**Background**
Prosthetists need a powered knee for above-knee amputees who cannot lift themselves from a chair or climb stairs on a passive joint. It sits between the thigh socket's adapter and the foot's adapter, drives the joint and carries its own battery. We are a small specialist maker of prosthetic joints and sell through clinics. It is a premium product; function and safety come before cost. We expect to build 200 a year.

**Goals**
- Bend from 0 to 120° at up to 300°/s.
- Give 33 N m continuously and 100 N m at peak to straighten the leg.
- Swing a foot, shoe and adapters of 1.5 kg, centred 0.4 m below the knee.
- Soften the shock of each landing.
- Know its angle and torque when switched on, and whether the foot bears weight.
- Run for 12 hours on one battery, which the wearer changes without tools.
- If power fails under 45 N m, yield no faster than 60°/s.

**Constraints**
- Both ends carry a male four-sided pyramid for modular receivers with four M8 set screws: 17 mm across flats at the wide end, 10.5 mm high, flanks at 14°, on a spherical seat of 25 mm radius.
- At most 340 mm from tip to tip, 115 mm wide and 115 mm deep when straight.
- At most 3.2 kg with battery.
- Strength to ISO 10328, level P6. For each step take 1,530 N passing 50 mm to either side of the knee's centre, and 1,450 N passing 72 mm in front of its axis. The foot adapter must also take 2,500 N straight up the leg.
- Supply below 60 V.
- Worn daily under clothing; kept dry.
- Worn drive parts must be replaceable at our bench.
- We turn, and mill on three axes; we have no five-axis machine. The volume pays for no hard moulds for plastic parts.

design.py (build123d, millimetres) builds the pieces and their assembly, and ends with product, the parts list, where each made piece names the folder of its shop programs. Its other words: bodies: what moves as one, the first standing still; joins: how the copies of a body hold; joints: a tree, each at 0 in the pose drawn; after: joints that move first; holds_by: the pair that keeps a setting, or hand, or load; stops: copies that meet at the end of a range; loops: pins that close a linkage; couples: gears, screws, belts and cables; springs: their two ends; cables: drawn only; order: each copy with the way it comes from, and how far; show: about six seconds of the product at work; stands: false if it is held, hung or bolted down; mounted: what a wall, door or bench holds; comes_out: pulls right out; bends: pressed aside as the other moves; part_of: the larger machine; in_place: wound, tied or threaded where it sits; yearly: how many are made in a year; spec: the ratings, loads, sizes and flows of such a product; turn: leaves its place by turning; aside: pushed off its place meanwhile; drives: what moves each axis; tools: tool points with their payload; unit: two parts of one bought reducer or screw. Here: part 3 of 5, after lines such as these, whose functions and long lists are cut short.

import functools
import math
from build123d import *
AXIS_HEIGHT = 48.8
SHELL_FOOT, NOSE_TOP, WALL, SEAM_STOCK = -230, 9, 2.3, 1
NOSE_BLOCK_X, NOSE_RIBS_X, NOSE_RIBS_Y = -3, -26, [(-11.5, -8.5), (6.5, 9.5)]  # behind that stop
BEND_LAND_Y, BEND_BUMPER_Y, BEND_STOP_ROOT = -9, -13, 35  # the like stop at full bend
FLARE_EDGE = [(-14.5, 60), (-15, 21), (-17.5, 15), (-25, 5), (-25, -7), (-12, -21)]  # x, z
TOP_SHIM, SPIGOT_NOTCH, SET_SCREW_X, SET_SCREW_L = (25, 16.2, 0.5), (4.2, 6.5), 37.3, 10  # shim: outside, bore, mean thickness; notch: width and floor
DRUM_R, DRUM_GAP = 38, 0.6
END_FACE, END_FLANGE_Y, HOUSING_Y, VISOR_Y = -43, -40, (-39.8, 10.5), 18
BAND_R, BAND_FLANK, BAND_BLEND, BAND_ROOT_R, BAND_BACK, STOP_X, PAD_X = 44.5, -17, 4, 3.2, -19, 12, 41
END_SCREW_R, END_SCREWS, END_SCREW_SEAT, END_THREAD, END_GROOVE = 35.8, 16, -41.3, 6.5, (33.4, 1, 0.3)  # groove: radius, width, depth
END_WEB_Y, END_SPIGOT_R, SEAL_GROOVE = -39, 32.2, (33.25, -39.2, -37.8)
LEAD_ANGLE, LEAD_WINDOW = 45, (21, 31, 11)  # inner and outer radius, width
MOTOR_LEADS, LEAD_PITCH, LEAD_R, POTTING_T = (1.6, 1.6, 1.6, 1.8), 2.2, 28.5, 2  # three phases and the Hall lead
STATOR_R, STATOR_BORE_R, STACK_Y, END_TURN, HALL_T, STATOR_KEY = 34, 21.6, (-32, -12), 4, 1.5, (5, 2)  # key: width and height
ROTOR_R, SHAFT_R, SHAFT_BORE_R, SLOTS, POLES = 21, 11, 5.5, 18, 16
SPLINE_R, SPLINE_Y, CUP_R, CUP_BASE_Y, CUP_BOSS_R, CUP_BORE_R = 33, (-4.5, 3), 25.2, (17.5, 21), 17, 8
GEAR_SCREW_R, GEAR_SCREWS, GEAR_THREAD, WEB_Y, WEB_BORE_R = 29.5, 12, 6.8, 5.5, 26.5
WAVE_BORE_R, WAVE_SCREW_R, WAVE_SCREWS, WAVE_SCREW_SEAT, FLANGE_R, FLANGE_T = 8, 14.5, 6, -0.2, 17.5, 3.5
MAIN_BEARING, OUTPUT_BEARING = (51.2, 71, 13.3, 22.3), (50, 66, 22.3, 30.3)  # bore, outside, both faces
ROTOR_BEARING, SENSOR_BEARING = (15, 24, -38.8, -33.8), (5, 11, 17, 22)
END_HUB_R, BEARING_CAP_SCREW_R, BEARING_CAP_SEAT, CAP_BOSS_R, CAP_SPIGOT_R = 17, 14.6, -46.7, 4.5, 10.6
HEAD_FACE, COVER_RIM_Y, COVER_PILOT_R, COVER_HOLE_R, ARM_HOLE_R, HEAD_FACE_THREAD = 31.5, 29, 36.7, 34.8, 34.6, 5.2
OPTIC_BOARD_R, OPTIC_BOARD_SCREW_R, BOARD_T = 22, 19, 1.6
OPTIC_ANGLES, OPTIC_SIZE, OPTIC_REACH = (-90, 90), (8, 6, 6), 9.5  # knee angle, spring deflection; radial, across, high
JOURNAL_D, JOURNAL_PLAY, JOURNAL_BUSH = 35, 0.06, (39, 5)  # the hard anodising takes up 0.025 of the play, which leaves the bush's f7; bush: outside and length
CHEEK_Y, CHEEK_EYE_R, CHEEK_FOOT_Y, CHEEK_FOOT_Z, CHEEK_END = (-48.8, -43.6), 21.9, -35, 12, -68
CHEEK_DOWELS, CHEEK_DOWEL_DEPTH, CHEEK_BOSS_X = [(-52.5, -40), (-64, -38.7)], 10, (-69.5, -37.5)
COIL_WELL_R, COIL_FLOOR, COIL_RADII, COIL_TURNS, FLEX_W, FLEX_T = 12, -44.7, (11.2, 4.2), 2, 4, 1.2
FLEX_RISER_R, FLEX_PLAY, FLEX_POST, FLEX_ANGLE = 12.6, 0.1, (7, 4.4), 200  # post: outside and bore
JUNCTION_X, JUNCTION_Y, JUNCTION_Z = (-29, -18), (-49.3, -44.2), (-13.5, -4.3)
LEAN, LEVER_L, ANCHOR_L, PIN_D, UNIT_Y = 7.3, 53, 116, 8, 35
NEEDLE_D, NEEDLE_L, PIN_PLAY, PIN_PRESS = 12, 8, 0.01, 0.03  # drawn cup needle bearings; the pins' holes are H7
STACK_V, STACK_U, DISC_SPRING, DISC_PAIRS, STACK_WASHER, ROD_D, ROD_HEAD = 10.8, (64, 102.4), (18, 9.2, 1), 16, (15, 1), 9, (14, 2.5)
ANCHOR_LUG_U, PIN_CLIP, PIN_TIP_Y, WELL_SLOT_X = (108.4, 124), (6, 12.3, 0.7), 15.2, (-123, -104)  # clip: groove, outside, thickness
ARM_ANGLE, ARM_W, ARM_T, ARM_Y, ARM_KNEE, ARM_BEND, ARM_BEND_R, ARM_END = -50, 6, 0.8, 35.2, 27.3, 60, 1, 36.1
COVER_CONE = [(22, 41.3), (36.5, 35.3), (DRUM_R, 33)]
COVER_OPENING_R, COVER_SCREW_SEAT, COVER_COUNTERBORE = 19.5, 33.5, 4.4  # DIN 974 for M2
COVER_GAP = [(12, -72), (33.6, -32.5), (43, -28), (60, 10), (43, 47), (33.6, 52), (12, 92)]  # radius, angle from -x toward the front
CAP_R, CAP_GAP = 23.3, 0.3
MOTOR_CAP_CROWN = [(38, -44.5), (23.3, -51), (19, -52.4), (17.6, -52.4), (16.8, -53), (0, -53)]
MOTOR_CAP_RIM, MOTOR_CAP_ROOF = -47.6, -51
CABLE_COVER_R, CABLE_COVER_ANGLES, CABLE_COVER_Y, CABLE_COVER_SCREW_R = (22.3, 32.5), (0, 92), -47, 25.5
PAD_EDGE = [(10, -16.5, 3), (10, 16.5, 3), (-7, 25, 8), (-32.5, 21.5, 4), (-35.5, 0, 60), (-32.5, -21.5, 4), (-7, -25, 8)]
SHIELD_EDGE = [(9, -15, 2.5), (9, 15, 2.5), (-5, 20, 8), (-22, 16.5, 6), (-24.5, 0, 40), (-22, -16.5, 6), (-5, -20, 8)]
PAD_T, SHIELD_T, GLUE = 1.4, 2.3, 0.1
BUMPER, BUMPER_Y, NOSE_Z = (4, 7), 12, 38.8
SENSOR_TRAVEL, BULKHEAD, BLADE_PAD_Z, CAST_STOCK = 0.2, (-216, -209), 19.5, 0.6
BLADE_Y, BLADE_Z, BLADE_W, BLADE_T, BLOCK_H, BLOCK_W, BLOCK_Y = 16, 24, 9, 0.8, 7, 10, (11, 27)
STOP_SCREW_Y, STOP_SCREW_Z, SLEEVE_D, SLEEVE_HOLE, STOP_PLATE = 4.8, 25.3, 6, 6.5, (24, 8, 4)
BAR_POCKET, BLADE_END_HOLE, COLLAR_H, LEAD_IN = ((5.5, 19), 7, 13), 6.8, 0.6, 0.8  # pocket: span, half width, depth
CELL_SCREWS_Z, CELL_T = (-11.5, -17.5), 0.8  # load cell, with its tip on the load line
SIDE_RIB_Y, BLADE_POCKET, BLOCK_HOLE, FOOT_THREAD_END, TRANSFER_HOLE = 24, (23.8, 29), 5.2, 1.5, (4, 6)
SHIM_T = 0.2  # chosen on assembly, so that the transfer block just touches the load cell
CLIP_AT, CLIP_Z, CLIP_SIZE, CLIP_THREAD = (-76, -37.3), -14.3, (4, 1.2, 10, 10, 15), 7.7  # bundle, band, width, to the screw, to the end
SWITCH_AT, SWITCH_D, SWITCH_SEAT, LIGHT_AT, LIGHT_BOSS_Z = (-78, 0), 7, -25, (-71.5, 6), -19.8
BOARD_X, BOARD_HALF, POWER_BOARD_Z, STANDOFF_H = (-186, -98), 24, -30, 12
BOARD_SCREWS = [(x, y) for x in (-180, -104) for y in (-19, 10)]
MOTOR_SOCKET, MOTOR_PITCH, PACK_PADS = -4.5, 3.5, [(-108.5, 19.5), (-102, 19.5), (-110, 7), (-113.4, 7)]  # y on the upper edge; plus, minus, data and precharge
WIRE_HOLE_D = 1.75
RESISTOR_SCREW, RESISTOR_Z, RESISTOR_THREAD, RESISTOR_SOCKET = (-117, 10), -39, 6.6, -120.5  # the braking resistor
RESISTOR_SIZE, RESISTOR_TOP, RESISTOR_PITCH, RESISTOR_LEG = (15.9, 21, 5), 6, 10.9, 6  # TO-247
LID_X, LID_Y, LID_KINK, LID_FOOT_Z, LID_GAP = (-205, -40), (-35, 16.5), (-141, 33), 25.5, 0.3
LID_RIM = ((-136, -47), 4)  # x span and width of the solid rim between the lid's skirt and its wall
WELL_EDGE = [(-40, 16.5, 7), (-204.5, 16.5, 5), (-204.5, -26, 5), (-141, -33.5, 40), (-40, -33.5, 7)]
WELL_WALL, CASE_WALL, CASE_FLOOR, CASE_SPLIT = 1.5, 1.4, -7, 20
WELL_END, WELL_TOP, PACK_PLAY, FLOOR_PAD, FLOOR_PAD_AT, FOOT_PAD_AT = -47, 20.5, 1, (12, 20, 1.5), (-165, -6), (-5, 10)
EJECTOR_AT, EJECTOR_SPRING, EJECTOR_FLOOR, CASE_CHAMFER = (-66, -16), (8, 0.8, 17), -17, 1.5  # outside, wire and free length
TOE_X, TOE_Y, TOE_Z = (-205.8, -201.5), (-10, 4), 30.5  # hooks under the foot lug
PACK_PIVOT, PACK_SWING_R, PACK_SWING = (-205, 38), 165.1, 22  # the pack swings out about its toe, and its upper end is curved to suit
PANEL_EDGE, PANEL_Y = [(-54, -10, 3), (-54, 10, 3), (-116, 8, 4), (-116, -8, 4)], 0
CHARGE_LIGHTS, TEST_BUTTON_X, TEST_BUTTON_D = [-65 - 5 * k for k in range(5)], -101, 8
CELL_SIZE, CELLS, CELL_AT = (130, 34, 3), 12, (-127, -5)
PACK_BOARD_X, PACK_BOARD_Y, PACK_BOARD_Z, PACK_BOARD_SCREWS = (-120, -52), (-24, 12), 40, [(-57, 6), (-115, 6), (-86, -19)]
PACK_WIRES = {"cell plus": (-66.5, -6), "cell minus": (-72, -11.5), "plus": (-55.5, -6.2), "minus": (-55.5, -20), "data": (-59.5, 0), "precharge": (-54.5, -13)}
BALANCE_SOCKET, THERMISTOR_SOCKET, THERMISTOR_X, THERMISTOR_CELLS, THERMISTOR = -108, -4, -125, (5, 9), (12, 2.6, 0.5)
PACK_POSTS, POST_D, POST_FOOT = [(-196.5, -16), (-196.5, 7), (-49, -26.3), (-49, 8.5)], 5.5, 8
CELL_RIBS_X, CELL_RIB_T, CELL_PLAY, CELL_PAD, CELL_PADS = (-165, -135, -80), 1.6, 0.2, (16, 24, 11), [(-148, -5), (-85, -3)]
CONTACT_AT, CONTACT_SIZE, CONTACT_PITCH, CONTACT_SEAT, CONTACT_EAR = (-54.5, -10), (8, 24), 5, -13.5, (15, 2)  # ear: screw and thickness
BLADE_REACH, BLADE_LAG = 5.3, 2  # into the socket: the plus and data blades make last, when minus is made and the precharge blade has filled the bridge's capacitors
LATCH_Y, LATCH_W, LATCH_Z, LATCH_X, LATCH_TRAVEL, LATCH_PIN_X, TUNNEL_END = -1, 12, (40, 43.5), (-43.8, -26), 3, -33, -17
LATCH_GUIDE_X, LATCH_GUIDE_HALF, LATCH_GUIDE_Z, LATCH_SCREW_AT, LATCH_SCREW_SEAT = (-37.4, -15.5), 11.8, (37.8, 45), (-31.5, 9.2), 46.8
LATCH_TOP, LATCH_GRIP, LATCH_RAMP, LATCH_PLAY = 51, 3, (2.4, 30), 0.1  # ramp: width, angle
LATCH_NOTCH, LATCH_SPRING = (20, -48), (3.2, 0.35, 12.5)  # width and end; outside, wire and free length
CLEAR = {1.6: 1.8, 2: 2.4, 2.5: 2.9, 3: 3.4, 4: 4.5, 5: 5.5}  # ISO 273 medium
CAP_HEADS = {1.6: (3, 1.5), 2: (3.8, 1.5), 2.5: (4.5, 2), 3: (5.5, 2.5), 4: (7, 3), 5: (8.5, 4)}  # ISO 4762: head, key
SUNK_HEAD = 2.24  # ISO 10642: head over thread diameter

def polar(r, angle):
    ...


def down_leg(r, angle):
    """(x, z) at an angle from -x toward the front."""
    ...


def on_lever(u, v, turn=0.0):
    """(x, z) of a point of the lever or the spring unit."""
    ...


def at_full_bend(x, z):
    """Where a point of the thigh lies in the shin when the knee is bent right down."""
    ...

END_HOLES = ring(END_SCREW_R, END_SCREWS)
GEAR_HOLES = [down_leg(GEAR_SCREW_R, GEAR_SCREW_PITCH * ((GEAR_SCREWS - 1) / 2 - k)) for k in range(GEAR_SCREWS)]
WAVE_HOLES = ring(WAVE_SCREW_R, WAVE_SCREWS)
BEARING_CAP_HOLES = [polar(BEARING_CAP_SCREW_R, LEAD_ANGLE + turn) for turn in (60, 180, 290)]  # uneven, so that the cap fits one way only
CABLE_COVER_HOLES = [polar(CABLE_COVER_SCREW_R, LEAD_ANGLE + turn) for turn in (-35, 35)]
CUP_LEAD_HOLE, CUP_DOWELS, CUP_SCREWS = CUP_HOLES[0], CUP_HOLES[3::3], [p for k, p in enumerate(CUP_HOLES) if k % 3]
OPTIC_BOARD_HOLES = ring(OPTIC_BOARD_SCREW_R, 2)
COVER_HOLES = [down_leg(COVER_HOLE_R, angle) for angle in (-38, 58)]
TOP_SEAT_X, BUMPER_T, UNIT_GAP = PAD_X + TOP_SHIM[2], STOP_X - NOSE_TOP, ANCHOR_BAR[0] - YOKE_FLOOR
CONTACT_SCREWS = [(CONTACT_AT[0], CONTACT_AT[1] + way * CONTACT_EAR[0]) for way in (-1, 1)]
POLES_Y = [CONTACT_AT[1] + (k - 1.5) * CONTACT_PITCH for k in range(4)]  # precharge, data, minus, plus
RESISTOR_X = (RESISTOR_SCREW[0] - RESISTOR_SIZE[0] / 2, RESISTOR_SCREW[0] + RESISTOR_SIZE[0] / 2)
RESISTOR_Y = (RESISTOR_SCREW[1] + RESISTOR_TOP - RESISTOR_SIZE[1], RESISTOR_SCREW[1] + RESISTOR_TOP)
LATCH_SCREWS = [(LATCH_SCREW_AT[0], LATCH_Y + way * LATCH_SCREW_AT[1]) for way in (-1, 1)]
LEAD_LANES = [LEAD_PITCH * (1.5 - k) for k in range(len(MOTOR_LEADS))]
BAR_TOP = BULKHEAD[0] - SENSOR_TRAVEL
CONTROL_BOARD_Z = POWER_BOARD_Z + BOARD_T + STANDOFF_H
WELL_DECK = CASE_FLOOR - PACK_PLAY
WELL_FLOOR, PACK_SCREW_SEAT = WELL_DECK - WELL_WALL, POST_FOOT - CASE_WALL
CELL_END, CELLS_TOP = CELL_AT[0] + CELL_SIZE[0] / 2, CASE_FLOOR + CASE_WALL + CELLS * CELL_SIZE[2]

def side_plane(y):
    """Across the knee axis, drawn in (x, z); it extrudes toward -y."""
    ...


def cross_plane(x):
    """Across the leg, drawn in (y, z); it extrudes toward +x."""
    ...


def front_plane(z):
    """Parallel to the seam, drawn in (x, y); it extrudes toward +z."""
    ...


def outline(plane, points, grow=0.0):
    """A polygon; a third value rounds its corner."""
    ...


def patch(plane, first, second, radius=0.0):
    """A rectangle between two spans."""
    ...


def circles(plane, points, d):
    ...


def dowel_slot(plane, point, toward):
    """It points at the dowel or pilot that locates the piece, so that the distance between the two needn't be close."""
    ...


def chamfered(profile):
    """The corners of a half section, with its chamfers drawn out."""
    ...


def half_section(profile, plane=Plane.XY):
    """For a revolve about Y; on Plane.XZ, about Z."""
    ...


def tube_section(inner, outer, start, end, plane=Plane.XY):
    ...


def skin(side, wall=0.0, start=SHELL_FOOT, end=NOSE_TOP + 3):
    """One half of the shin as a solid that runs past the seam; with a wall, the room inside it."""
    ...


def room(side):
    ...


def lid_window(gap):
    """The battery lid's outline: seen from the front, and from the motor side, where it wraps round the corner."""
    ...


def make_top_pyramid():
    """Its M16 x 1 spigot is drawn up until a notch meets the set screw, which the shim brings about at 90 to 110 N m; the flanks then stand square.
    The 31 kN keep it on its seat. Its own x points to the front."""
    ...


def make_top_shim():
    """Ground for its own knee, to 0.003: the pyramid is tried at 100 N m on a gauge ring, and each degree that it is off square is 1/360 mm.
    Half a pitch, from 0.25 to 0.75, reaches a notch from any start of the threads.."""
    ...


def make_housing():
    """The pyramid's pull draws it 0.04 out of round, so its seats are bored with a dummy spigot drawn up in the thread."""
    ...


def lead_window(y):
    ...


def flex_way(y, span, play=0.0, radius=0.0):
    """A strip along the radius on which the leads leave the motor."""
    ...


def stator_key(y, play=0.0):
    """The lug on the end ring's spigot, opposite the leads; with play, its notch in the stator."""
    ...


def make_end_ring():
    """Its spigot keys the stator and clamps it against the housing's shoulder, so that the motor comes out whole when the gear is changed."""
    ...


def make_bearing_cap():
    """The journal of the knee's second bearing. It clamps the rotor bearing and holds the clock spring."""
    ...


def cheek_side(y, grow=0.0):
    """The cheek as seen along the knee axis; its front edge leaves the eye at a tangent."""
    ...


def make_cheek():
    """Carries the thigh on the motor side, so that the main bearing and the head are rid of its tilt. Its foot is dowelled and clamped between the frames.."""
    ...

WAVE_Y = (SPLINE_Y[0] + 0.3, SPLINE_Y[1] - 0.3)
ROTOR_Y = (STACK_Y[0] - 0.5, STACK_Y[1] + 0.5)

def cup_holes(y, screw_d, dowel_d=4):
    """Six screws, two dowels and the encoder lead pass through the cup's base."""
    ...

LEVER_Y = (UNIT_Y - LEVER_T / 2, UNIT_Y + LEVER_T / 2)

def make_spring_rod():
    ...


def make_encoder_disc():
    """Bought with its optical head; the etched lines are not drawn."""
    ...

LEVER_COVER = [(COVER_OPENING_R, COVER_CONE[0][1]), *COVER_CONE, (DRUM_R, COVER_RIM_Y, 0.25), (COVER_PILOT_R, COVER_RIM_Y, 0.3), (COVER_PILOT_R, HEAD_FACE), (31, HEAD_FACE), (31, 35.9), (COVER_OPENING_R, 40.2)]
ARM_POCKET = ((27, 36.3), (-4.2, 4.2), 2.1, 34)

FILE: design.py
def cover_gap(y):
    """The sector in which the lever swings."""
    return outline(side_plane(y), [down_leg(*p) for p in COVER_GAP])


def make_lever_cover():
    with BuildPart() as cover:
        revolve(half_section(LEVER_COVER), Axis.Y)
        extrude(cover_gap(45), 20, mode=Mode.SUBTRACT)
        extrude(patch(side_plane(ARM_POCKET[3]) * Rot(0, 0, ARM_ANGLE), *ARM_POCKET[:3]), ARM_POCKET[3] - HEAD_FACE, mode=Mode.SUBTRACT)
        extrude(circles(side_plane(45), COVER_HOLES, CLEAR[2]), 45 - HEAD_FACE, mode=Mode.SUBTRACT)
        extrude(circles(side_plane(45), COVER_HOLES, COVER_COUNTERBORE), 45 - COVER_SCREW_SEAT, mode=Mode.SUBTRACT)
    return cover.part


LEVER_CAP_EDGE = [(0, -CAP_R), (-45, -CAP_R), (-45, 45), (-21, 41), polar(CAP_R, 52), (0, 0)]
LEVER_CAP_CROWN = [(42, -24), (44.2, 2), (42.6, 22), (37, 37)]  # y, z
TEARDROP = [(27, -17.5, 14), (12, 19, 14), (-11, 17, 7), (-24, 2, 5), (-9, -17.5, 12)]


def make_lever_cap():
    with BuildPart() as cap:
        with BuildSketch(side_plane(46)):
            Polygon(*LEVER_CAP_EDGE, align=None)
            Circle(CAP_R)
            Circle(DRUM_R + DRUM_GAP - CAP_GAP, mode=Mode.INTERSECT)
        extrude(amount=46 - COVER_CONE[1][1])
        with BuildSketch(cross_plane(-45)):
            with BuildLine():
                Spline(*LEVER_CAP_CROWN)
                Polyline(LEVER_CAP_CROWN[-1], (30, 37), (30, -24), LEVER_CAP_CROWN[0])
            make_face()
        extrude(amount=75, mode=Mode.INTERSECT)
        loft([outline(side_plane(y), TEARDROP, grow) for y, grow in ((42, 0), (45, -2.5))])
        revolve(half_section([(0, 30), (0, COVER_CONE[0][1] + GLUE), *((r, y + GLUE) for r, y in COVER_CONE[:2]), (COVER_CONE[1][0], 30)]), Axis.Y, mode=Mode.SUBTRACT)
        with BuildSketch(side_plane(LEVER_Y[1] + 0.7)):  # room for the lever and the encoder lead
            add(outline(Plane.XY, [down_leg(*p) for p in COVER_GAP]))
        extrude(amount=10, mode=Mode.SUBTRACT)
    return cap.part


MOTOR_CAP_WING = [(-1.8, 31), (-12, 35.5)]


def make_motor_cap():
    """It is seated on the cheek's eye."""
    end, eye, seat = END_FACE - DRUM_GAP, CHEEK_EYE_R + GLUE, CHEEK_Y[0] - GLUE
    with BuildPart() as cap:
        with BuildSketch(side_plane(end)):
            add(outline(Plane.XY, [polar(CAP_R - 1, 50), (-1, 25), *MOTOR_CAP_WING, (-14.6, 33), *FLARE_EDGE[1:], (0, 0)], -CAP_GAP))
            Circle(CAP_R - 0.3)
        extrude(amount=12)
        revolve(half_section([(0, -40), (38, -40), *MOTOR_CAP_CROWN]), Axis.Y, mode=Mode.INTERSECT)
        extrude(outline(side_plane(end), [(-2.2, 40), (-1, 18.5), (-14, 12), (-30, 12), (-30, -40), (40, -40), (40, 40)]), end - MOTOR_CAP_RIM, mode=Mode.SUBTRACT)  # the cable cover swings by
        revolve(half_section([(0, end), (eye, end), (eye, seat), (eye - 2, seat), (eye - 2, MOTOR_CAP_ROOF + 0.7), (eye - 4, MOTOR_CAP_ROOF), (0, MOTOR_CAP_ROOF)]), Axis.Y, mode=Mode.SUBTRACT)
        extrude(cheek_side(end, GLUE), end - seat, mode=Mode.SUBTRACT)
        extrude(flex_arm(end, CAP_GAP), end - FLEX_ARM_Y[0] + 0.2, mode=Mode.SUBTRACT)  # way out for the clock spring
        extrude(junction(end, CAP_GAP), end - JUNCTION_Y[0] + 0.2, mode=Mode.SUBTRACT)
    return cap.part


def make_cable_cover():
    """Shuts the window in which the motor leads end; it turns with the thigh."""
    (inner, outer), (start, end) = CABLE_COVER_R, CABLE_COVER_ANGLES
    with BuildPart() as cover:
        section = outline(Plane.XY.rotated((0, -start, 0)), [(inner, END_FACE), (outer, END_FACE), (outer - 0.5, CABLE_COVER_Y, 2.5), (inner, CABLE_COVER_Y)])
        revolve(section, Axis((0, 0, 0), (0, -1, 0)), end - start)
        extrude(circles(side_plane(END_FACE), CABLE_COVER_HOLES, CLEAR[2]), 5, mode=Mode.SUBTRACT)
        extrude(circles(side_plane(CABLE_COVER_Y + 2.2), CABLE_COVER_HOLES, 4.2), 5, mode=Mode.SUBTRACT)
    return cover.part


def nose(rise):
    """The top of the front skin, grown outward."""
    return skin(1, -rise, -42 - rise, NOSE_TOP + 3 + rise)


@functools.cache
def pad_block():
    """The knee pad's face with its raised shield, as a solid block."""
    with BuildPart() as pad:
        extrude(outline(front_plane(30), PAD_EDGE), 30)
        add(nose(PAD_T), mode=Mode.INTERSECT)
        add(extrude(outline(front_plane(31), SHIELD_EDGE), 30, mode=Mode.PRIVATE) & nose(SHIELD_T))
    return pad.part


def make_knee_pad():
    with BuildPart() as pad:
        add(pad_block())
        add(nose(GLUE), mode=Mode.SUBTRACT)
    return pad.part


def make_bumper():
    with BuildPart() as bumper:
        with BuildSketch():
            RectangleRounded(*BUMPER, 0.8)
        extrude(amount=BUMPER_T)
    return bumper.part


# ---------------------------------------------------------------- ground sensor (own z along the leg, own x to the front)

def make_flexure_blade():
    with BuildPart() as blade:
        with BuildSketch():
            SlotCenterToCenter(2 * BLADE_Z, BLADE_W)
            Circle(BLOCK_HOLE / 2, mode=Mode.SUBTRACT)
            with GridLocations(2 * BLADE_Z, 0, 2, 1):
                Circle(BLADE_END_HOLE / 2, mode=Mode.SUBTRACT)
            with GridLocations(2 * BLADE_Z - 7, BLADE_W + 0.6, 2, 2):  # notches for the assembly jig
                Circle(1.1, mode=Mode.SUBTRACT)
        extrude(amount=BLADE_T)
    return blade.part


def make_side_block():
    """Its outer corners are cut off, to lead it into the frames' guides."""
    half, (near, far) = BLOCK_W / 2, (y - BLADE_Y for y in BLOCK_Y)
    with BuildPart() as block:
        extrude(outline(Plane.XY, chamfered([(-half, near, 0.3), (half, near, 0.3), (half, far, LEAD_IN), (-half, far, LEAD_IN)])), BLOCK_H)
        extrude(circles(Plane.XY, [(0, 0)], BLOCK_HOLE), BLOCK_H, mode=Mode.SUBTRACT)
    return block.part


COLLAR_R = BLADE_END_HOLE / 2 - 0.05  # the collars keep the spacers between the blades until the screws are in
BLADE_SPACER = [(2.55, -COLLAR_H), (COLLAR_R, -COLLAR_H), (COLLAR_R, 0), (4.25, 0), (4.25, BLOCK_H), (COLLAR_R, BLOCK_H), (COLLAR_R, BLOCK_H + COLLAR_H), (2.55, BLOCK_H + COLLAR_H)]
STOP_SLEEVE = [(2.1, 0), (SLEEVE_D / 2, 0, 0.2), (SLEEVE_D / 2, BULKHEAD[1] - BAR_TOP, 0.2), (2.1, BULKHEAD[1] - BAR_TOP)]
TRANSFER_STEM_R = (TRANSFER_HOLE[0] - GLUE) / 2  # bonded once the shim is chosen
TRANSFER_TIP_D = 1  # the load cell tilts as it bends, and bears on this tip's edge
TRANSFER_BLOCK = [(0, -5), (TRANSFER_STEM_R, -5, 0.3), (TRANSFER_STEM_R, 0), (3, 0), (3, BULKHEAD[1] - BAR_TOP - SHIM_T, 3 - TRANSFER_TIP_D / 2), (0, BULKHEAD[1] - BAR_TOP - SHIM_T)]


def make_blade_spacer():
    with BuildPart() as spacer:
        revolve(half_section(BLADE_SPACER, Plane.XZ), Axis.Z)
    return spacer.part


def make_stop_sleeve():
    with BuildPart() as sleeve:
        revolve(half_section(STOP_SLEEVE, Plane.XZ), Axis.Z)
    return sleeve.part


def make_transfer_block():
    with BuildPart() as block:
        revolve(half_section(TRANSFER_BLOCK, Plane.XZ), Axis.Z)
    return block.part


STOP_PLATE_HOLES = [(0, -STOP_SCREW_Y), (0, STOP_SCREW_Y)]


def make_stop_plate():
    with BuildPart() as plate:
        with BuildSketch():
            RectangleRounded(STOP_PLATE[1], STOP_PLATE[0], 1)
            with Locations(*STOP_PLATE_HOLES):
                Circle(2, mode=Mode.SUBTRACT)  # M4
        extrude(amount=STOP_PLATE[2])
    return plate.part


# ---------------------------------------------------------------- battery

CASE_INSET = WELL_WALL + LID_GAP
WELL_SCREW_SEAT = CONTROL_BOARD_Z + BOARD_T + 2.5


def contact_window(z, gap):
    (x, y), (length, width) = CONTACT_AT, CONTACT_SIZE
    return patch(front_plane(z), (x - length / 2 - gap, x + length / 2 + gap), (y - width / 2 - gap, y + width / 2 + gap))

def latch_way(z, x, gap):
    return patch(front_plane(z), x, (LATCH_Y - LATCH_W / 2 - gap, LATCH_Y + LATCH_W / 2 + gap))


def pack_solid(inset, bottom, top):
    """The pocket's plan, taken in by a wall, with the curved end that lets the pack swing out."""
    with BuildPart() as solid:
        extrude(outline(front_plane(bottom), WELL_EDGE, -inset), top - bottom)
        extrude(circles(side_plane(30), [PACK_PIVOT], 2 * (PACK_SWING_R - inset)), 80, mode=Mode.INTERSECT)
    return solid.part


FOOT_PAD_X = WELL_EDGE[1][0] + CASE_INSET - PACK_PLAY
EJECTOR_PEG_D = EJECTOR_SPRING[0] - 2 * EJECTOR_SPRING[1]


def make_battery_well():
    """Lines the battery's pocket and covers the boards."""
    (y, z), (high, wide, _) = FOOT_PAD_AT, FLOOR_PAD
    with BuildPart() as well:
        extrude(outline(front_plane(WELL_FLOOR), WELL_EDGE), WELL_TOP - WELL_FLOOR)
        extrude(circles(front_plane(CONTROL_BOARD_Z + BOARD_T), BOARD_SCREWS, 9), WELL_FLOOR - CONTROL_BOARD_Z - BOARD_T)
        extrude(circles(front_plane(WELL_FLOOR), [EJECTOR_AT], EJECTOR_SPRING[0] + 1 + 2 * WELL_WALL), EJECTOR_FLOOR - WELL_WALL - WELL_FLOOR)
        extrude(outline(front_plane(WELL_DECK), WELL_EDGE, -WELL_WALL), 70, mode=Mode.SUBTRACT)
        extrude(patch(front_plane(-20), (WELL_END, 0), (-50, 50)), 70, mode=Mode.SUBTRACT)
        extrude(circles(front_plane(WELL_SCREW_SEAT), BOARD_SCREWS, 6.2), 10, mode=Mode.SUBTRACT)
        extrude(circles(front_plane(WELL_DECK), BOARD_SCREWS, CLEAR[3]), -10, mode=Mode.SUBTRACT)
        extrude(contact_window(WELL_DECK, LID_GAP), -6, mode=Mode.SUBTRACT)
        extrude(patch(front_plane(WELL_FLOOR), WELL_SLOT_X, (PIN_TIP_Y - LID_GAP, 20)), 70, mode=Mode.SUBTRACT)  # for the anchor pin's clip and the setting strip
        extrude(patch(cross_plane(FOOT_PAD_X), (y - wide / 2 - 0.5, y + wide / 2 + 0.5), (z - high / 2 - 0.5, z + high / 2 + 0.5)), 2, mode=Mode.SUBTRACT)
        extrude(circles(front_plane(EJECTOR_FLOOR), [EJECTOR_AT], EJECTOR_SPRING[0] + 1), 12, mode=Mode.SUBTRACT)
        extrude(circles(front_plane(EJECTOR_FLOOR), [EJECTOR_AT], EJECTOR_PEG_D - GLUE), 2)  # the spring's closed end is bonded round it
        extrude(circles(front_plane(EJECTOR_FLOOR), [EJECTOR_AT], EJECTOR_PEG_D - 0.8), 7)
    return well.part


def make_latch_guide():
    """Screwed under the front frame, which keeps the latch's pin in."""
    (start, end), (bottom, top), channel = LATCH_GUIDE_X, LATCH_GUIDE_Z, LATCH_SPRING[0] / 2 + 0.25
    floor, height = LATCH_Z[0] - 2 * LATCH_PLAY, LATCH_Z[1] - LATCH_Z[0] + 3 * LATCH_PLAY
    with BuildPart() as guide:
        extrude(patch(front_plane(bottom), (start, NOSE_RIBS_X - 0.4), (LATCH_Y - LATCH_GUIDE_HALF, LATCH_Y + LATCH_GUIDE_HALF), 1), top - bottom)
        extrude(latch_way(bottom, (start, end), 1.15), top - bottom)
        extrude(latch_way(floor, (start, LATCH_X[1] + LATCH_TRAVEL + 0.3), 0.25), height, mode=Mode.SUBTRACT)
        extrude(patch(front_plane(floor), (start, TUNNEL_END), (LATCH_Y - channel, LATCH_Y + channel)), height, mode=Mode.SUBTRACT)  # seats the spring
        extrude(circles(front_plane(top), [(LATCH_PIN_X, LATCH_Y)], 2.05), -6.1, mode=Mode.SUBTRACT)
        extrude(circles(front_plane(top), LATCH_SCREWS, 1.7), bottom - top, mode=Mode.SUBTRACT)
    return guide.part


LATCH_PROFILE = [(LATCH_X[1], LATCH_Z[0]), (LATCH_X[1], LATCH_Z[1]), (LATCH_X[0] + LATCH_GRIP, LATCH_Z[1]), (LATCH_X[0] + LATCH_GRIP, LATCH_TOP), (LATCH_X[0] + LATCH_RAMP[0], LATCH_TOP),
                 (LATCH_X[0], LATCH_TOP - LATCH_RAMP[0] / math.tan(math.radians(LATCH_RAMP[1]))), (LATCH_X[0], LATCH_Z[0])]


def latch_slot():
    """The pin in this slot ends the latch's travel."""
    with BuildSketch(front_plane(LATCH_Z[0])) as slot:
        with Locations((LATCH_PIN_X - LATCH_TRAVEL / 2, LATCH_Y)):
            SlotOverall(LATCH_TRAVEL + 2, 2.2)
    return slot.sketch


def make_battery_latch():
    with BuildPart() as latch:
        extrude(outline(side_plane(LATCH_Y), LATCH_PROFILE), LATCH_W / 2, both=True)
        extrude(latch_slot(), 5, mode=Mode.SUBTRACT)
    return latch.part


def screw_wells(z, d):
    """Round the case's screws; the two at the curved end are open toward it."""
    with BuildSketch(front_plane(z)) as wells:
        with Locations(*PACK_POSTS):
            Circle(d / 2)
        with Locations(*PACK_POSTS[2:]):
            Rectangle(10, d, align=(Align.MIN, Align.CENTER))
    return wells.sketch


def make_battery_case():
    floor = CASE_FLOOR + CASE_WALL
    with BuildPart() as case:
        add(pack_solid(CASE_INSET, CASE_FLOOR, CASE_SPLIT))
        add(pack_solid(CASE_INSET + CASE_WALL, floor, CASE_SPLIT + 1), mode=Mode.SUBTRACT)
        for inset, top in ((CASE_INSET + 0.5, CASE_SPLIT - 2.5), (CASE_INSET + CASE_WALL + 1.4, CELLS_TOP)):  # ribs that locate the cells, stepped for the lid's lip
            with BuildSketch(front_plane(floor)):
                with Locations(*((x, 0) for x in CELL_RIBS_X)):
                    Rectangle(CELL_RIB_T, 80)
                with Locations((LID_X[0], CELL_AT[1])):
                    Rectangle(40, CELL_RIB_T)
                add(patch(Plane.XY, (CELL_END, CELL_END + 2.4), (2, 11)))
                add(outline(Plane.XY, WELL_EDGE, -inset), mode=Mode.INTERSECT)
                with Locations(CELL_AT):
                    Rectangle(CELL_SIZE[0] + 2 * CELL_PLAY, CELL_SIZE[1] + 2 * CELL_PLAY, mode=Mode.SUBTRACT)
            extrude(amount=top - floor)
        extrude(contact_window(floor, 1.4), 5)
        add(extrude(screw_wells(floor, POST_D + 1.7), POST_FOOT - floor, mode=Mode.PRIVATE) & pack_solid(CASE_INSET + 0.5, floor, POST_FOOT))
        extrude(contact_window(CASE_FLOOR, GLUE), 10, mode=Mode.SUBTRACT)
        extrude(circles(front_plane(POST_FOOT), PACK_POSTS, 2.4), -CASE_WALL, mode=Mode.SUBTRACT)
        extrude(screw_wells(CASE_FLOOR, 4.6), PACK_SCREW_SEAT - CASE_FLOOR, mode=Mode.SUBTRACT)
        heel = PACK_PIVOT[0] + math.sqrt((PACK_SWING_R - CASE_INSET) ** 2 - (PACK_PIVOT[1] - CASE_FLOOR) ** 2) - CASE_CHAMFER  # this edge meets the latch's ramp first
        extrude(outline(side_plane(30), [(heel, CASE_FLOOR), (heel + 5, CASE_FLOOR), (heel + 5, CASE_FLOOR + 3.5)]), 80, mode=Mode.SUBTRACT)
    return case.part


LIGHT_PIPE_D = 2


def make_battery_lid():
    notch = (LATCH_Y - LATCH_NOTCH[0] / 2, LATCH_Y + LATCH_NOTCH[0] / 2)
    with BuildPart(mode=Mode.PRIVATE) as walls:
        inner = CASE_INSET + CASE_WALL
        add(pack_solid(CASE_INSET, CASE_SPLIT, 60))
        add(pack_solid(inner, CASE_SPLIT + 2, 61), mode=Mode.SUBTRACT)
        add(pack_solid(inner + 0.15, CASE_SPLIT - 2, CASE_SPLIT))  # lip that locates it in the case
        add(pack_solid(inner + 1.15, CASE_SPLIT - 3, CASE_SPLIT + 3), mode=Mode.SUBTRACT)
        extrude(patch(front_plane(LATCH_Z[0] - 2.3), (LATCH_NOTCH[1] - 3, LID_X[1] - CASE_INSET - 0.5), (notch[0] - 1.4, notch[1] + 1.4)), 20)
        extrude(patch(front_plane(LID_KINK[1]), LID_RIM[0], (LID_Y[0], LID_Y[0] + LID_RIM[1])), 20)
        extrude(circles(front_plane(PACK_BOARD_Z + BOARD_T), PACK_BOARD_SCREWS, POST_D), 20)
        extrude(circles(front_plane(POST_FOOT), PACK_POSTS, POST_D), 50)
        with BuildSketch(front_plane(PACK_BOARD_Z)):  # seat of the foam pad that presses the cells
            with Locations(CELL_PADS[0]):
                with GridLocations(CELL_PAD[0] / 3, 0, 3, 1):
                    Rectangle(CELL_RIB_T, CELL_PAD[1])
        extrude(amount=20)
        for x in CELL_RIBS_X:
            extrude(patch(front_plane(CASE_SPLIT + 1), (x - CELL_RIB_T / 2, x + CELL_RIB_T / 2), (CELL_AT[1] + CELL_SIZE[1] / 2 + CELL_PLAY, LID_Y[1] - CASE_INSET - 0.5)), CELLS_TOP - CASE_SPLIT - 1)
        extrude(circles(front_plane(PACK_BOARD_Z + 7), [(TEST_BUTTON_X, PANEL_Y)], TEST_BUTTON_D + 3), 20)
    with BuildPart() as lid:
        add(lid_window(0))
        add(room(1), mode=Mode.SUBTRACT)
        add(walls.part)
        add(skin(1), mode=Mode.INTERSECT)
        add(extrude(outline(front_plane(45), PANEL_EDGE), 15, mode=Mode.PRIVATE) - skin(1, 0.4, -120, -50), mode=Mode.SUBTRACT)
        add(extrude(patch(front_plane(TOE_Z), TOE_X, TOE_Y, 1), 10, mode=Mode.PRIVATE) & skin(1, WALL + LID_GAP, TOE_X[0] - 5, TOE_X[1] + 5))
        extrude(patch(front_plane(LATCH_Z[0] - LATCH_PLAY), (LATCH_NOTCH[1], -35), notch, 1.5), 20, mode=Mode.SUBTRACT)
        extrude(patch(front_plane(LATCH_Z[1]), (LATCH_NOTCH[1] - 1.5, LATCH_NOTCH[1] + 1), (notch[0] + 2, notch[1] - 4)), 5, mode=Mode.SUBTRACT)  # grip for a fingernail
        extrude(circles(front_plane(PACK_BOARD_Z), PACK_BOARD_SCREWS, 1.7), 7.4, mode=Mode.SUBTRACT)
        extrude(circles(front_plane(POST_FOOT), PACK_POSTS, 1.7), 7.4, mode=Mode.SUBTRACT)
        extrude(circles(front_plane(45), [(x, PANEL_Y) for x in CHARGE_LIGHTS], LIGHT_PIPE_D + 0.1), 15, mode=Mode.SUBTRACT)
        extrude(circles(front_plane(45), [(TEST_BUTTON_X, PANEL_Y)], TEST_BUTTON_D + 0.4), 15, mode=Mode.SUBTRACT)
    return lid.part


# ---------------------------------------------------------------- boards (bare), each about its own middle, but the battery's at its x and y in the knee

def shin_board():
    middle, half = sum(BOARD_X) / 2, (BOARD_X[1] - BOARD_X[0]) / 2
    with BuildSketch() as board:
        RectangleRounded(2 * half, 2 * BOARD_HALF, 3)
        with Locations(*((x - middle, y) for x, y in BOARD_SCREWS)):
            Circle(1.6, mode=Mode.SUBTRACT)
    return board.sketch


def make_power_board():
    with BuildPart() as board:
        extrude(shin_board(), BOARD_T)
        extrude(circles(Plane.XY, [(x - sum(BOARD_X) / 2, y) for x, y in PACK_PADS[:2]], WIRE_HOLE_D), BOARD_T, mode=Mode.SUBTRACT)
    return board.part


def make_control_board():
    with BuildPart() as board:
        extrude(shin_board(), BOARD_T)
    return board.part


def make_encoder_board():
    with BuildPart() as board:
        with BuildSketch():
            Circle(OPTIC_BOARD_R)
            Circle(3.5, mode=Mode.SUBTRACT)
            with Locations(*OPTIC_BOARD_HOLES):
                Circle(1.1, mode=Mode.SUBTRACT)
        extrude(amount=BOARD_T)
    return board.part


def make_battery_board():
    with BuildPart() as board:
        extrude(patch(Plane.XY, PACK_BOARD_X, PACK_BOARD_Y, 2), BOARD_T)
        extrude(circles(Plane.XY, PACK_BOARD_SCREWS, 2.4), BOARD_T, mode=Mode.SUBTRACT)
        extrude(circles(Plane.XY, list(PACK_WIRES.values())[:4], WIRE_HOLE_D), BOARD_T, mode=Mode.SUBTRACT)
    return board.part


# ---------------------------------------------------------------- bought units, drawn simply

def ring_piece(inner, outer, start, end):
    with BuildPart() as piece:
        revolve(tube_section(inner, outer, start, end), Axis.Y)
    return piece.part


def make_stator():
    with BuildPart() as stator:
        revolve(tube_section(STATOR_BORE_R, STATOR_R - 0.025, *STACK_Y), Axis.Y)
        with BuildSketch(side_plane(STACK_Y[1])):
            with PolarLocations(STATOR_BORE_R, SLOTS):
                Rectangle(2.4, 1.2)
        extrude(amount=STACK_Y[1] - STACK_Y[0], mode=Mode.SUBTRACT)
        extrude(stator_key(STACK_Y[1], 0.03), STACK_Y[1] - STACK_Y[0], mode=Mode.SUBTRACT)
    return stator.part


def make_winding():
    """The end turns on one face of the stack, standing on z = 0."""
    with BuildPart() as winding:
        revolve(half_section([(23, 0), (END_SPIGOT_R - 1, 0), (END_SPIGOT_R - 1, END_TURN, 1.2), (23, END_TURN, 1.2)], Plane.XZ), Axis.Z)
        with BuildSketch(front_plane(1)):
            with PolarLocations(27.5, SLOTS):
                Rectangle(11, 0.9)
        extrude(amount=END_TURN, mode=Mode.SUBTRACT)
    return winding.part


def make_hall_board():
    return ring_piece(22.5, 31, STACK_Y[0] - END_TURN - HALL_T, STACK_Y[0] - END_TURN)


def make_rotor():
    with BuildPart() as rotor:
        revolve(tube_section(SHAFT_R, ROTOR_R, *ROTOR_Y), Axis.Y)
        with BuildSketch(side_plane(ROTOR_Y[1])):
            with PolarLocations(ROTOR_R, POLES):
                Rectangle(6, 0.5)
        extrude(amount=ROTOR_Y[1] - ROTOR_Y[0], mode=Mode.SUBTRACT)
    return rotor.part


def make_circular_spline():
    with BuildPart() as spline:
        revolve(half_section([(CUP_R + 0.1, SPLINE_Y[0]), (SPLINE_R - 0.01, SPLINE_Y[0], 0.5), (SPLINE_R - 0.01, SPLINE_Y[1], 0.5), (CUP_R + 0.1, SPLINE_Y[1])]), Axis.Y)
        extrude(circles(side_plane(SPLINE_Y[1]), GEAR_HOLES, CLEAR[3]), 8, mode=Mode.SUBTRACT)
    return spline.part


def make_flexspline():
    """The output cover's pilot centres it; it is ordered with radial slots for the dowels, whose flanks take the torque."""
    inner, base = CUP_R - 0.9, CUP_BASE_Y[1] - 0.4
    with BuildPart() as cup:
        revolve(outline(Plane.XY, [(inner, SPLINE_Y[0]), (CUP_R, SPLINE_Y[0]), (CUP_R, SPLINE_Y[1] + 1), (inner + 0.55, SPLINE_Y[1] + 3), (inner + 0.55, base, 2), (CUP_BOSS_R, base), (CUP_BOSS_R, CUP_BASE_Y[1]),
                                   (CUP_BORE_R, CUP_BASE_Y[1]), (CUP_BORE_R, CUP_BASE_Y[0]), (CUP_BOSS_R, CUP_BASE_Y[0]), (CUP_BOSS_R, base - 0.55), (inner, base - 0.55, 1.5)]), Axis.Y)
        extrude(cup_holes(CUP_BASE_Y[1], CLEAR[4]), 4, mode=Mode.SUBTRACT)
        for point in CUP_DOWELS:
            extrude(dowel_slot(side_plane(CUP_BASE_Y[1]), point, (0, 0)), 4, mode=Mode.SUBTRACT)
    return cup.part


def make_wave_generator():
    race = 21.3
    with BuildPart() as plug:
        revolve(tube_section(WAVE_BORE_R + 2, CUP_R - 0.96, *WAVE_Y), Axis.Y)
        for face, way in zip(WAVE_Y, (1, -1)):  # the gap between the races of its thin bearing
            revolve(tube_section(race - 1.3, race + 1.3, face, face + 2 * way), Axis.Y, mode=Mode.SUBTRACT)
        extrude(circles(side_plane(WAVE_Y[1]), WAVE_HOLES, CLEAR[2.5]), 8, mode=Mode.SUBTRACT)
        extrude(circles(side_plane(WAVE_Y[1]), WAVE_HOLES, 5), WAVE_Y[1] - WAVE_SCREW_SEAT, mode=Mode.SUBTRACT)
    return plug.part


def raceway(bearing, outer):
    """The side of a crossed roller bearing's ring that faces the other ring; the rollers are drawn as a ridge on the inner one."""
    bore, outside, a, b = bearing
    pitch, middle, roller = (bore + outside) / 4, (a + b) / 2, 0.3 * (b - a)
    track, root = (pitch + 0.25, pitch + 0.25) if outer else (pitch - 0.25, pitch + 0.18)
    return list(dict.fromkeys([(track, middle - roller), (root, middle - roller), (root + roller, middle), (root, middle + roller), (track, middle + roller)]))


def make_roller_ring(bearing, outer):
    race, edge, (a, b) = raceway(bearing, outer), bearing[outer] / 2, bearing[2:]
    with BuildPart() as piece:
        revolve(half_section([(race[0][0], b), (edge, b, 0.4), (edge, a, 0.4), (race[0][0], a), *race]), Axis.Y)
    return piece.part


def make_main_inner_ring():
    """Its flange is centred in the housing and takes the gear's screws."""
    race, bore, (a, b) = raceway(MAIN_BEARING, False), MAIN_BEARING[0] / 2, (MAIN_BEARING[2] - 0.3, MAIN_BEARING[3] - 0.4)
    with BuildPart() as piece:
        revolve(half_section([(race[0][0], b), (bore, b, 2), (bore, a), (WEB_BORE_R, a - 1), (WEB_BORE_R, WEB_Y), (SPLINE_R - 0.01, WEB_Y, 0.4), (SPLINE_R - 0.01, HOUSING_Y[1]),
                              (SPLINE_R - 0.5, HOUSING_Y[1]), (SPLINE_R - 0.5, a), (race[0][0], a), *race]), Axis.Y)
        extrude(circles(side_plane(WEB_Y), GEAR_HOLES, 3), -GEAR_THREAD, mode=Mode.SUBTRACT)
    return piece.part


def make_ball_ring(bearing, outer):
    bore, outside, width = bearing[0] / 2, bearing[1] / 2, bearing[3] - bearing[2]
    split, rim = bore + 0.32 * (outside - bore), outside - 0.25 * (outside - bore)
    if not outer:
        return make_tube(2 * split, 2 * bore, width)
    with BuildPart() as piece:
        revolve(half_section([(split + 0.03, 0.3), (rim, 0.3), (rim, 0), (outside, 0), (outside, width), (rim, width), (rim, width - 0.3), (split + 0.03, width - 0.3)], Plane.XZ), Axis.Z)
    return piece.part


def make_retaining_ring(inner, outer, y):
    with BuildPart() as piece:
        revolve(tube_section(inner, outer, y - 0.95, y), Axis.Y)
        extrude(patch(side_plane(y), (0, 40), (-inner / 8, inner / 8)), 1, mode=Mode.SUBTRACT)
    return piece.part


def make_o_ring():
    with BuildPart() as seal:
        Torus(SEAL_GROOVE[0] + 0.5, 0.5)
    return seal.part


def make_disc_stack():
    """Disc springs nested in pairs and stacked alternately, with a hard washer at the carrier's end, as fitted."""
    outer, inner, t = DISC_SPRING[0] / 2, DISC_SPRING[1] / 2, 2 * DISC_SPRING[2]
    length, washer = STACK_U[1] - STACK_U[0], STACK_WASHER[0] / 2
    pitch = (length - STACK_WASHER[1]) / DISC_PAIRS
    cone = pitch - t
    outside = [p for k in range(0, DISC_PAIRS + 1, 2) for p in ((outer, k * pitch - cone), (inner + 0.5, k * pitch), (outer, k * pitch + cone))][1:-1]
    inside = [p for k in range(1, DISC_PAIRS, 2) for p in ((inner, k * pitch - cone), (outer - 0.5, k * pitch), (inner, k * pitch + cone))]
    with BuildPart() as stack:
        revolve(half_section([(inner, 0), *outside, (washer, DISC_PAIRS * pitch), (washer, length), (inner, length), *inside[::-1]], Plane.XZ), Axis.Z)
    return stack.part


def make_tube(outside, bore, length):
    with BuildPart() as tube:
        revolve(tube_section(bore / 2, outside / 2, 0, length, Plane.XZ), Axis.Z)
    return tube.part


def make_optical_head():
    """Emitter and receiver on either side of the disc; own x runs outward from the knee axis."""
    long, wide, high = OPTIC_SIZE
    with BuildPart() as head:
        extrude(patch(Plane.XY, (0, long), (-wide / 2, wide / 2)), high)
        extrude(patch(front_plane(1.1), (0, long - 4), (-wide, wide)), high - 2.2, mode=Mode.SUBTRACT)
    return head.part


def make_load_cell():
    with BuildPart() as cell:
        extrude(patch(cross_plane(BULKHEAD[1]), (-3.5, 3.5), (CELL_SCREWS_Z[1] - 3.2, 3), 0.5), CELL_T)
        extrude(circles(cross_plane(BULKHEAD[1]), [(0, z) for z in CELL_SCREWS_Z], 3.2), 5, mode=Mode.SUBTRACT)
    return cell.part


RESISTOR_LEGS = [(RESISTOR_SCREW[0] + way * RESISTOR_PITCH / 2, RESISTOR_Z + RESISTOR_SIZE[2] / 2) for way in (-1, 1)]


def make_braking_resistor():
    with BuildPart() as resistor:
        extrude(patch(front_plane(RESISTOR_Z), RESISTOR_X, RESISTOR_Y, 1), RESISTOR_SIZE[2])
        extrude(circles(front_plane(RESISTOR_Z), [RESISTOR_SCREW], 3.6), RESISTOR_SIZE[2], mode=Mode.SUBTRACT)
        with BuildSketch(side_plane(RESISTOR_Y[0])):
            with Locations(*RESISTOR_LEGS):
                Rectangle(1.4, 0.8)
        extrude(amount=RESISTOR_LEG)
    return resistor.part


def make_slab(length, width, height):
    with BuildPart() as slab:
        with BuildSketch():
            RectangleRounded(length, width, 1)
        extrude(amount=height)
    return slab.part


def contact_blades(z, gap, spare=0.0):
    with BuildSketch(front_plane(z)) as blades:
        with Locations(CONTACT_AT):
            with GridLocations(0, CONTACT_PITCH, 1, 4):
                Rectangle(3.5 + spare, 0.8 + gap)
    return blades.sketch


def make_contact_plug():
    with BuildPart() as plug:
        extrude(contact_window(WELL_DECK, 0), CONTACT_SEAT - WELL_DECK)
        with BuildSketch(front_plane(CONTACT_SEAT)):
            with Locations(CONTACT_AT):
                SlotCenterToCenter(2 * CONTACT_EAR[0], 7, rotation=90)
            with Locations(*CONTACT_SCREWS):
                Circle(CLEAR[3] / 2, mode=Mode.SUBTRACT)
        extrude(amount=CONTACT_EAR[1])
        extrude(contact_blades(WELL_DECK, 0), PACK_PLAY + BLADE_REACH)
        extrude(circles(front_plane(CASE_FLOOR + BLADE_REACH), [(CONTACT_AT[0], y) for y in POLES_Y[1::2]], CONTACT_PITCH), -BLADE_LAG, mode=Mode.SUBTRACT)
    return plug.part


def make_contact_socket():
    with BuildPart() as socket:
        extrude(contact_window(CASE_FLOOR, 0), 9)
        extrude(contact_blades(CASE_FLOOR, 0.04, 3.6), BLADE_REACH + 1, mode=Mode.SUBTRACT)
    return socket.part


FLEX_ARM_Y = (CHEEK_Y[0] - FLEX_PLAY - FLEX_T, CHEEK_Y[0] - FLEX_PLAY)


def flex_arm(y, grow=0.0):
    return patch(side_plane(y) * Rot(0, 0, FLEX_ANGLE), (0, CAP_R + grow), (-FLEX_W / 2 - grow, FLEX_W / 2 + grow))


def junction(y, grow=0.0):
    return patch(side_plane(y), *((start - grow, end + grow) for start, end in (JUNCTION_X, JUNCTION_Z)))


def make_clock_spring_coil():
    """The flat cable's end on the thigh, with the pad for the stator's leads, and its free turns."""
    (outer, inner), face, halves = COIL_RADII, END_FACE + FLEX_PLAY, 2 * COIL_TURNS
    ends = [(outer - (outer - inner) * k / halves) * (-1) ** k for k in range(halves + 1)]
    with BuildPart() as coil:
        with BuildSketch(side_plane(COIL_FLOOR - FLEX_PLAY) * Rot(0, 0, LEAD_ANGLE)):
            with BuildLine():
                for rise in (-FLEX_T / 2, FLEX_T / 2):
                    for k, (a, b) in enumerate(zip(ends, ends[1:])):
                        CenterArc(((a + b) / 2, 0), abs(a - b) / 2 + rise, 180 * k, 180)
                for r in COIL_RADII:
                    Line((r - FLEX_T / 2, 0), (r + FLEX_T / 2, 0))
            make_face()
        extrude(amount=FLEX_W)
        extrude(flex_way(COIL_FLOOR - FLEX_PLAY, (outer - 0.2, FLEX_RISER_R)), FLEX_W)
        extrude(flex_way(face, (FLEX_RISER_R, FLEX_RISER_R + FLEX_T)), face - COIL_FLOOR + FLEX_PLAY + FLEX_W)
        extrude(flex_way(face, (FLEX_RISER_R, LEAD_R)), -FLEX_T)
        extrude(flex_way(face, (LEAD_WINDOW[0] + 3, LEAD_WINDOW[1] - 0.7), 2.6, 2), -FLEX_T)
    return coil.part

def make_clock_spring_hub():
    """The post that holds the cable's inner end, and the arm that leads it over the cheek's eye to the junction with the shin's leads."""
    with BuildPart() as hub:
        extrude(junction(JUNCTION_Y[1]), JUNCTION_Y[1] - JUNCTION_Y[0])
        extrude(cheek_side(JUNCTION_Y[1], GLUE), 10, mode=Mode.SUBTRACT)
        extrude(flex_arm(FLEX_ARM_Y[1]), FLEX_T)
        extrude(circles(side_plane(FLEX_ARM_Y[0]), [(0, 0)], FLEX_POST[0]), FLEX_ARM_Y[0] - COIL_FLOOR + FLEX_PLAY)
        extrude(circles(side_plane(COIL_FLOOR), [(0, 0)], FLEX_POST[1]), 10, mode=Mode.SUBTRACT)
    return hub.part


def make_needle_bearing():
    """The cup with its lips; the needles are drawn as one sleeve."""
    bore, lip = PIN_D / 2, PIN_D / 2 + 0.4
    with BuildPart() as cup:
        revolve(half_section([(lip, 0), (NEEDLE_D / 2, 0, 0.4), (NEEDLE_D / 2, NEEDLE_L, 0.4), (lip, NEEDLE_L), (lip, NEEDLE_L - 0.8), (bore + 0.01, NEEDLE_L - 0.8), (bore + 0.01, 0.8), (lip, 0.8)], Plane.XZ), Axis.Z)
    return cup.part


def make_pin_clip():
    """Open toward its own -x."""
    groove, outside, t = PIN_CLIP
    with BuildPart() as clip:
        with BuildSketch():
            Circle(outside / 2)
            Circle(groove / 2, mode=Mode.SUBTRACT)
            Polygon((-1, 2.63), (-1.6, 2.63), (-7, 4.5), (-7, -4.5), (-1.6, -2.63), (-1, -2.63), align=None, mode=Mode.SUBTRACT)
        extrude(amount=t)
    return clip.part


def make_potting():
    """Closes the end ring's window round the motor leads, and holds them."""
    with BuildPart() as potting:
        extrude(lead_window(END_WEB_Y), POTTING_T)
        for d, aside in zip(MOTOR_LEADS, LEAD_LANES):
            extrude(circles(side_plane(END_WEB_Y) * Rot(0, 0, LEAD_ANGLE), [(LEAD_R, aside)], d), POTTING_T, mode=Mode.SUBTRACT)
    return potting.part


def make_cable_clip():
    """Its own z stands on the seat, and its screw lies toward +y."""
    bundle, band, width, screw_at, end = CLIP_SIZE
    with BuildPart() as clip:
        with BuildSketch(Plane.YZ):
            with Locations((0, band + bundle / 2)):
                Circle(band + bundle / 2)
            Rectangle(end, 2 * band, align=Align.MIN)
            with Locations((0, band + bundle / 2)):
                Circle(bundle / 2, mode=Mode.SUBTRACT)
        extrude(amount=width / 2, both=True)
        extrude(circles(Plane.XY, [(0, screw_at)], 4.4), 2 * band, mode=Mode.SUBTRACT)
    return clip.part


def make_power_switch():
    with BuildPart() as switch:
        revolve(outline(Plane.XZ, [(0, -10), (SWITCH_D / 2 - 0.6, -10), (SWITCH_D / 2 - 0.6, -7.5), (SWITCH_D / 2, -7.5), (SWITCH_D / 2, 0), (4.3, 0), (4.3, 4.8, 2.8), (0, 4.8)]), Axis.Z)
    return switch.part


def make_test_button():
    with BuildPart() as button:
        Box(6, 6, 3.6, align=(Align.CENTER, Align.CENTER, Align.MIN))
        revolve(outline(Plane.XZ, [(0, 3.6), (1.7, 3.6), (1.7, 7), (TEST_BUTTON_D / 2, 7), (TEST_BUTTON_D / 2, 10.8, 0.8), (0, 10.8)]), Axis.Z)
    return button.part


def make_status_light():
    with BuildPart() as led:
        revolve(outline(Plane.XZ, [(0, 0), (1.9, 0), (1.9, 1), (1.5, 1), (1.5, 5.2, 1.45), (0, 5.2)]), Axis.Z)
        with BuildSketch():
            with GridLocations(2.5, 0, 2, 1):
                Rectangle(0.5, 0.5)
        extrude(amount=-4)
    return led.part


def make_hex_piece(flats, d, height, stud=0.0):
    """A nut, or with a stud a male-female standoff."""
    with BuildPart() as piece:
        with BuildSketch():
            RegularPolygon(flats / 2, 6, major_radius=False)
        extrude(amount=height)
        extrude(circles(front_plane(height), [(0, 0)], d), -(stud or height), mode=Mode.SUBTRACT)
        if stud:
            extrude(circles(Plane.XY, [(0, 0)], d), -stud)
    return piece.part


def make_pin(d, length):
    with BuildPart() as pin:
        revolve(half_section([(0, 0), (d / 2, 0, d / 12), (d / 2, length, d / 12), (0, length)], Plane.XZ), Axis.Z)
    return pin.part


def screw(head, d, length, key, socket):
    """head: its half section from the shank up to the top."""
    with BuildPart() as piece:
        revolve(half_section([(0, -length), (d / 2, -length, 0.12 * d), *head, (0, head[-1][1])], Plane.XZ), Axis.Z)
        with BuildSketch(front_plane(head[-1][1])):
            RegularPolygon(key / 2, 6, major_radius=False)
        extrude(amount=-socket, mode=Mode.SUBTRACT)
    return piece.part


def make_cap_screw(d, length):
    head, key = CAP_HEADS[d]
    return screw([(d / 2, 0), (head / 2, 0), (head / 2, d, 0.08 * d)], d, length, key, 0.55 * d)


def make_button_screw(d, length):
    return screw([(d / 2, 0), (0.95 * d, 0), (0.95 * d, 0.1 * d), (0.86 * d, 0.24 * d), (0.66 * d, 0.43 * d), (0.4 * d, 0.55 * d)], d, length, 0.63 * d, 0.33 * d)


def make_sunk_screw(d, length):
    return screw([(d / 2, -(SUNK_HEAD - 1) * d / 2), (SUNK_HEAD * d / 2, 0)], d, length, 0.63 * d, 0.44 * d)


def make_set_screw(d, length):
    """It hangs from its top face."""
    return screw([(d / 2, 0)], d, length, d / 2, 0.6 * d)


def make_tapping_screw():
    return screw([(1.1, 0), (2.1, 0), (2.1, 1.8, 0.7)], 2.2, 6.5, 1.4, 0.9)


# ---------------------------------------------------------------- places

KNEE = Pos(0, 0, AXIS_HEIGHT)
X, Y, Z = Vector(1, 0, 0), Vector(0, 1, 0), Vector(0, 0, 1)
U, V = (Vector(p[0], 0, p[1]) for p in (on_lever(1, 0), on_lever(0, 1)))


def facing(origin, z_dir, x_dir=None):
    return KNEE * Plane(origin, x_dir, z_dir).location


def on_side(point, y, way, angle=0.0):
    """At (x, z) on a face across the knee axis; own z points along y that way, own x at the angle."""
    x, z = polar(1, angle)
    return facing((point[0], y, point[1]), Y * way, (x, 0, z))


def on_end(point, x, way, front=1):
    """At (y, z) on a face across the leg; own z points along x that way, own x to the front."""
    return facing((x, *point), X * way, Z * front)


def on_front(point, z, way=1):
    return facing((*point, z), Z * way, X)


def in_unit(u, v):
    return U * u + V * v + Y * UNIT_Y


UNIT = facing(Y * UNIT_Y, Y, U)
BOARD_MIDDLE = (sum(BOARD_X) / 2, 0)
SIDES = (-1, 1)


def on_bend_stop(y):
    """On a bumper's seat in the rear frame."""
    (x, z), *ways = (at_full_bend(*p) for p in ((BEND_STOP_ROOT + 0.2 + BUMPER[0] / 2, BAND_BACK - BUMPER_T), (0, 1), (1, 0)))
    return facing((x, y, z), *((a, 0, b) for a, b in ways))


def cell_side(number):
    return Vector(THERMISTOR_X, CELL_AT[1] - CELL_SIZE[1] / 2, CASE_FLOOR + CASE_WALL + (number - 0.5) * CELL_SIZE[2])


if __name__ == "__main__":
    m1_6x6, m2x5, m2x6, m2x8, m2_5x8 = (make_cap_screw(*size) for size in ((1.6, 6), (2, 5), (2, 6), (2, 8), (2.5, 8)))
    m3x8, m3x35, m4x14, m5x14, m5x16, m5x20 = (make_cap_screw(*size) for size in ((3, 8), (3, 35), (4, 14), (5, 14), (5, 16), (5, 20)))
    sunk_m3, sunk_m4, button_m3x16, tapping = make_sunk_screw(3, 10), make_sunk_screw(4, 25), make_button_screw(3, 16), make_tapping_screw()
    dowel_3x10, dowel_4x10, dowel_4x14, dowel_4x20, needles = make_pin(3, 10), make_pin(4, 10), make_pin(4, 14), make_pin(4, 20), make_needle_bearing()
    winding, disc, optic, stack, rod = make_winding(), make_encoder_disc(), make_optical_head(), make_disc_stack(), make_spring_rod()
    blade, block, spacer, sleeve, plate, bumper = make_flexure_blade(), make_side_block(), make_blade_spacer(), make_stop_sleeve(), make_stop_plate(), make_bumper()
    cell, pipe, standoff, washer = make_slab(*CELL_SIZE), make_pin(LIGHT_PIPE_D, 9.5), make_hex_piece(5.5, 3, STANDOFF_H, 6), make_tube(10, 5.3, 1)
    sensor_inner, sensor_outer = make_ball_ring(SENSOR_BEARING, False), make_ball_ring(SENSOR_BEARING, True)
    sensor_bearings = [on_side((0, 0), y, 1) for y in SENSOR_BEARING[2:]]
    assembly = Compound(children=[
        KNEE * make_housing(),  # Housing-1
        on_end((0, 0), PAD_X, 1) * make_top_shim(),  # Top shim-1
        on_end((0, 0), TOP_SEAT_X, 1) * make_top_pyramid(),  # Top pyramid-1
        on_front((SET_SCREW_X, 0), -SPIGOT_NOTCH[1] - SET_SCREW_L, -1) * make_set_screw(4, SET_SCREW_L),  # Top set screw-1
        KNEE * make_end_ring(),  # End ring-1
        on_side((0, 0), sum(SEAL_GROOVE[1:]) / 2, 1) * make_o_ring(),  # End seal-1
        *[on_side(p, END_SCREW_SEAT, -1) * m1_6x6 for p in END_HOLES],  # End ring screw
        KNEE * make_potting(),  # Lead potting-1
        KNEE * make_bearing_cap(),  # Bearing cap-1
        *[on_side(p, BEARING_CAP_SEAT, -1) * m2x8 for p in BEARING_CAP_HOLES],  # Bearing cap screw
        on_side((0, 0), COIL_FLOOR, -1) * m2x6,  # Sensor shaft screw-1
        KNEE * make_cheek(),  # Cheek-1
        on_side((0, 0), CHEEK_Y[1], -1) * make_tube(JOURNAL_BUSH[0], JOURNAL_D, JOURNAL_BUSH[1]),  # Cheek bush-1
        *[on_front(p, CHEEK_FOOT_Z + CHEEK_DOWEL_DEPTH, -1) * dowel_4x20 for p in CHEEK_DOWELS],  # Cheek dowel
        KNEE * make_clock_spring_coil(),  # Clock spring coil-1
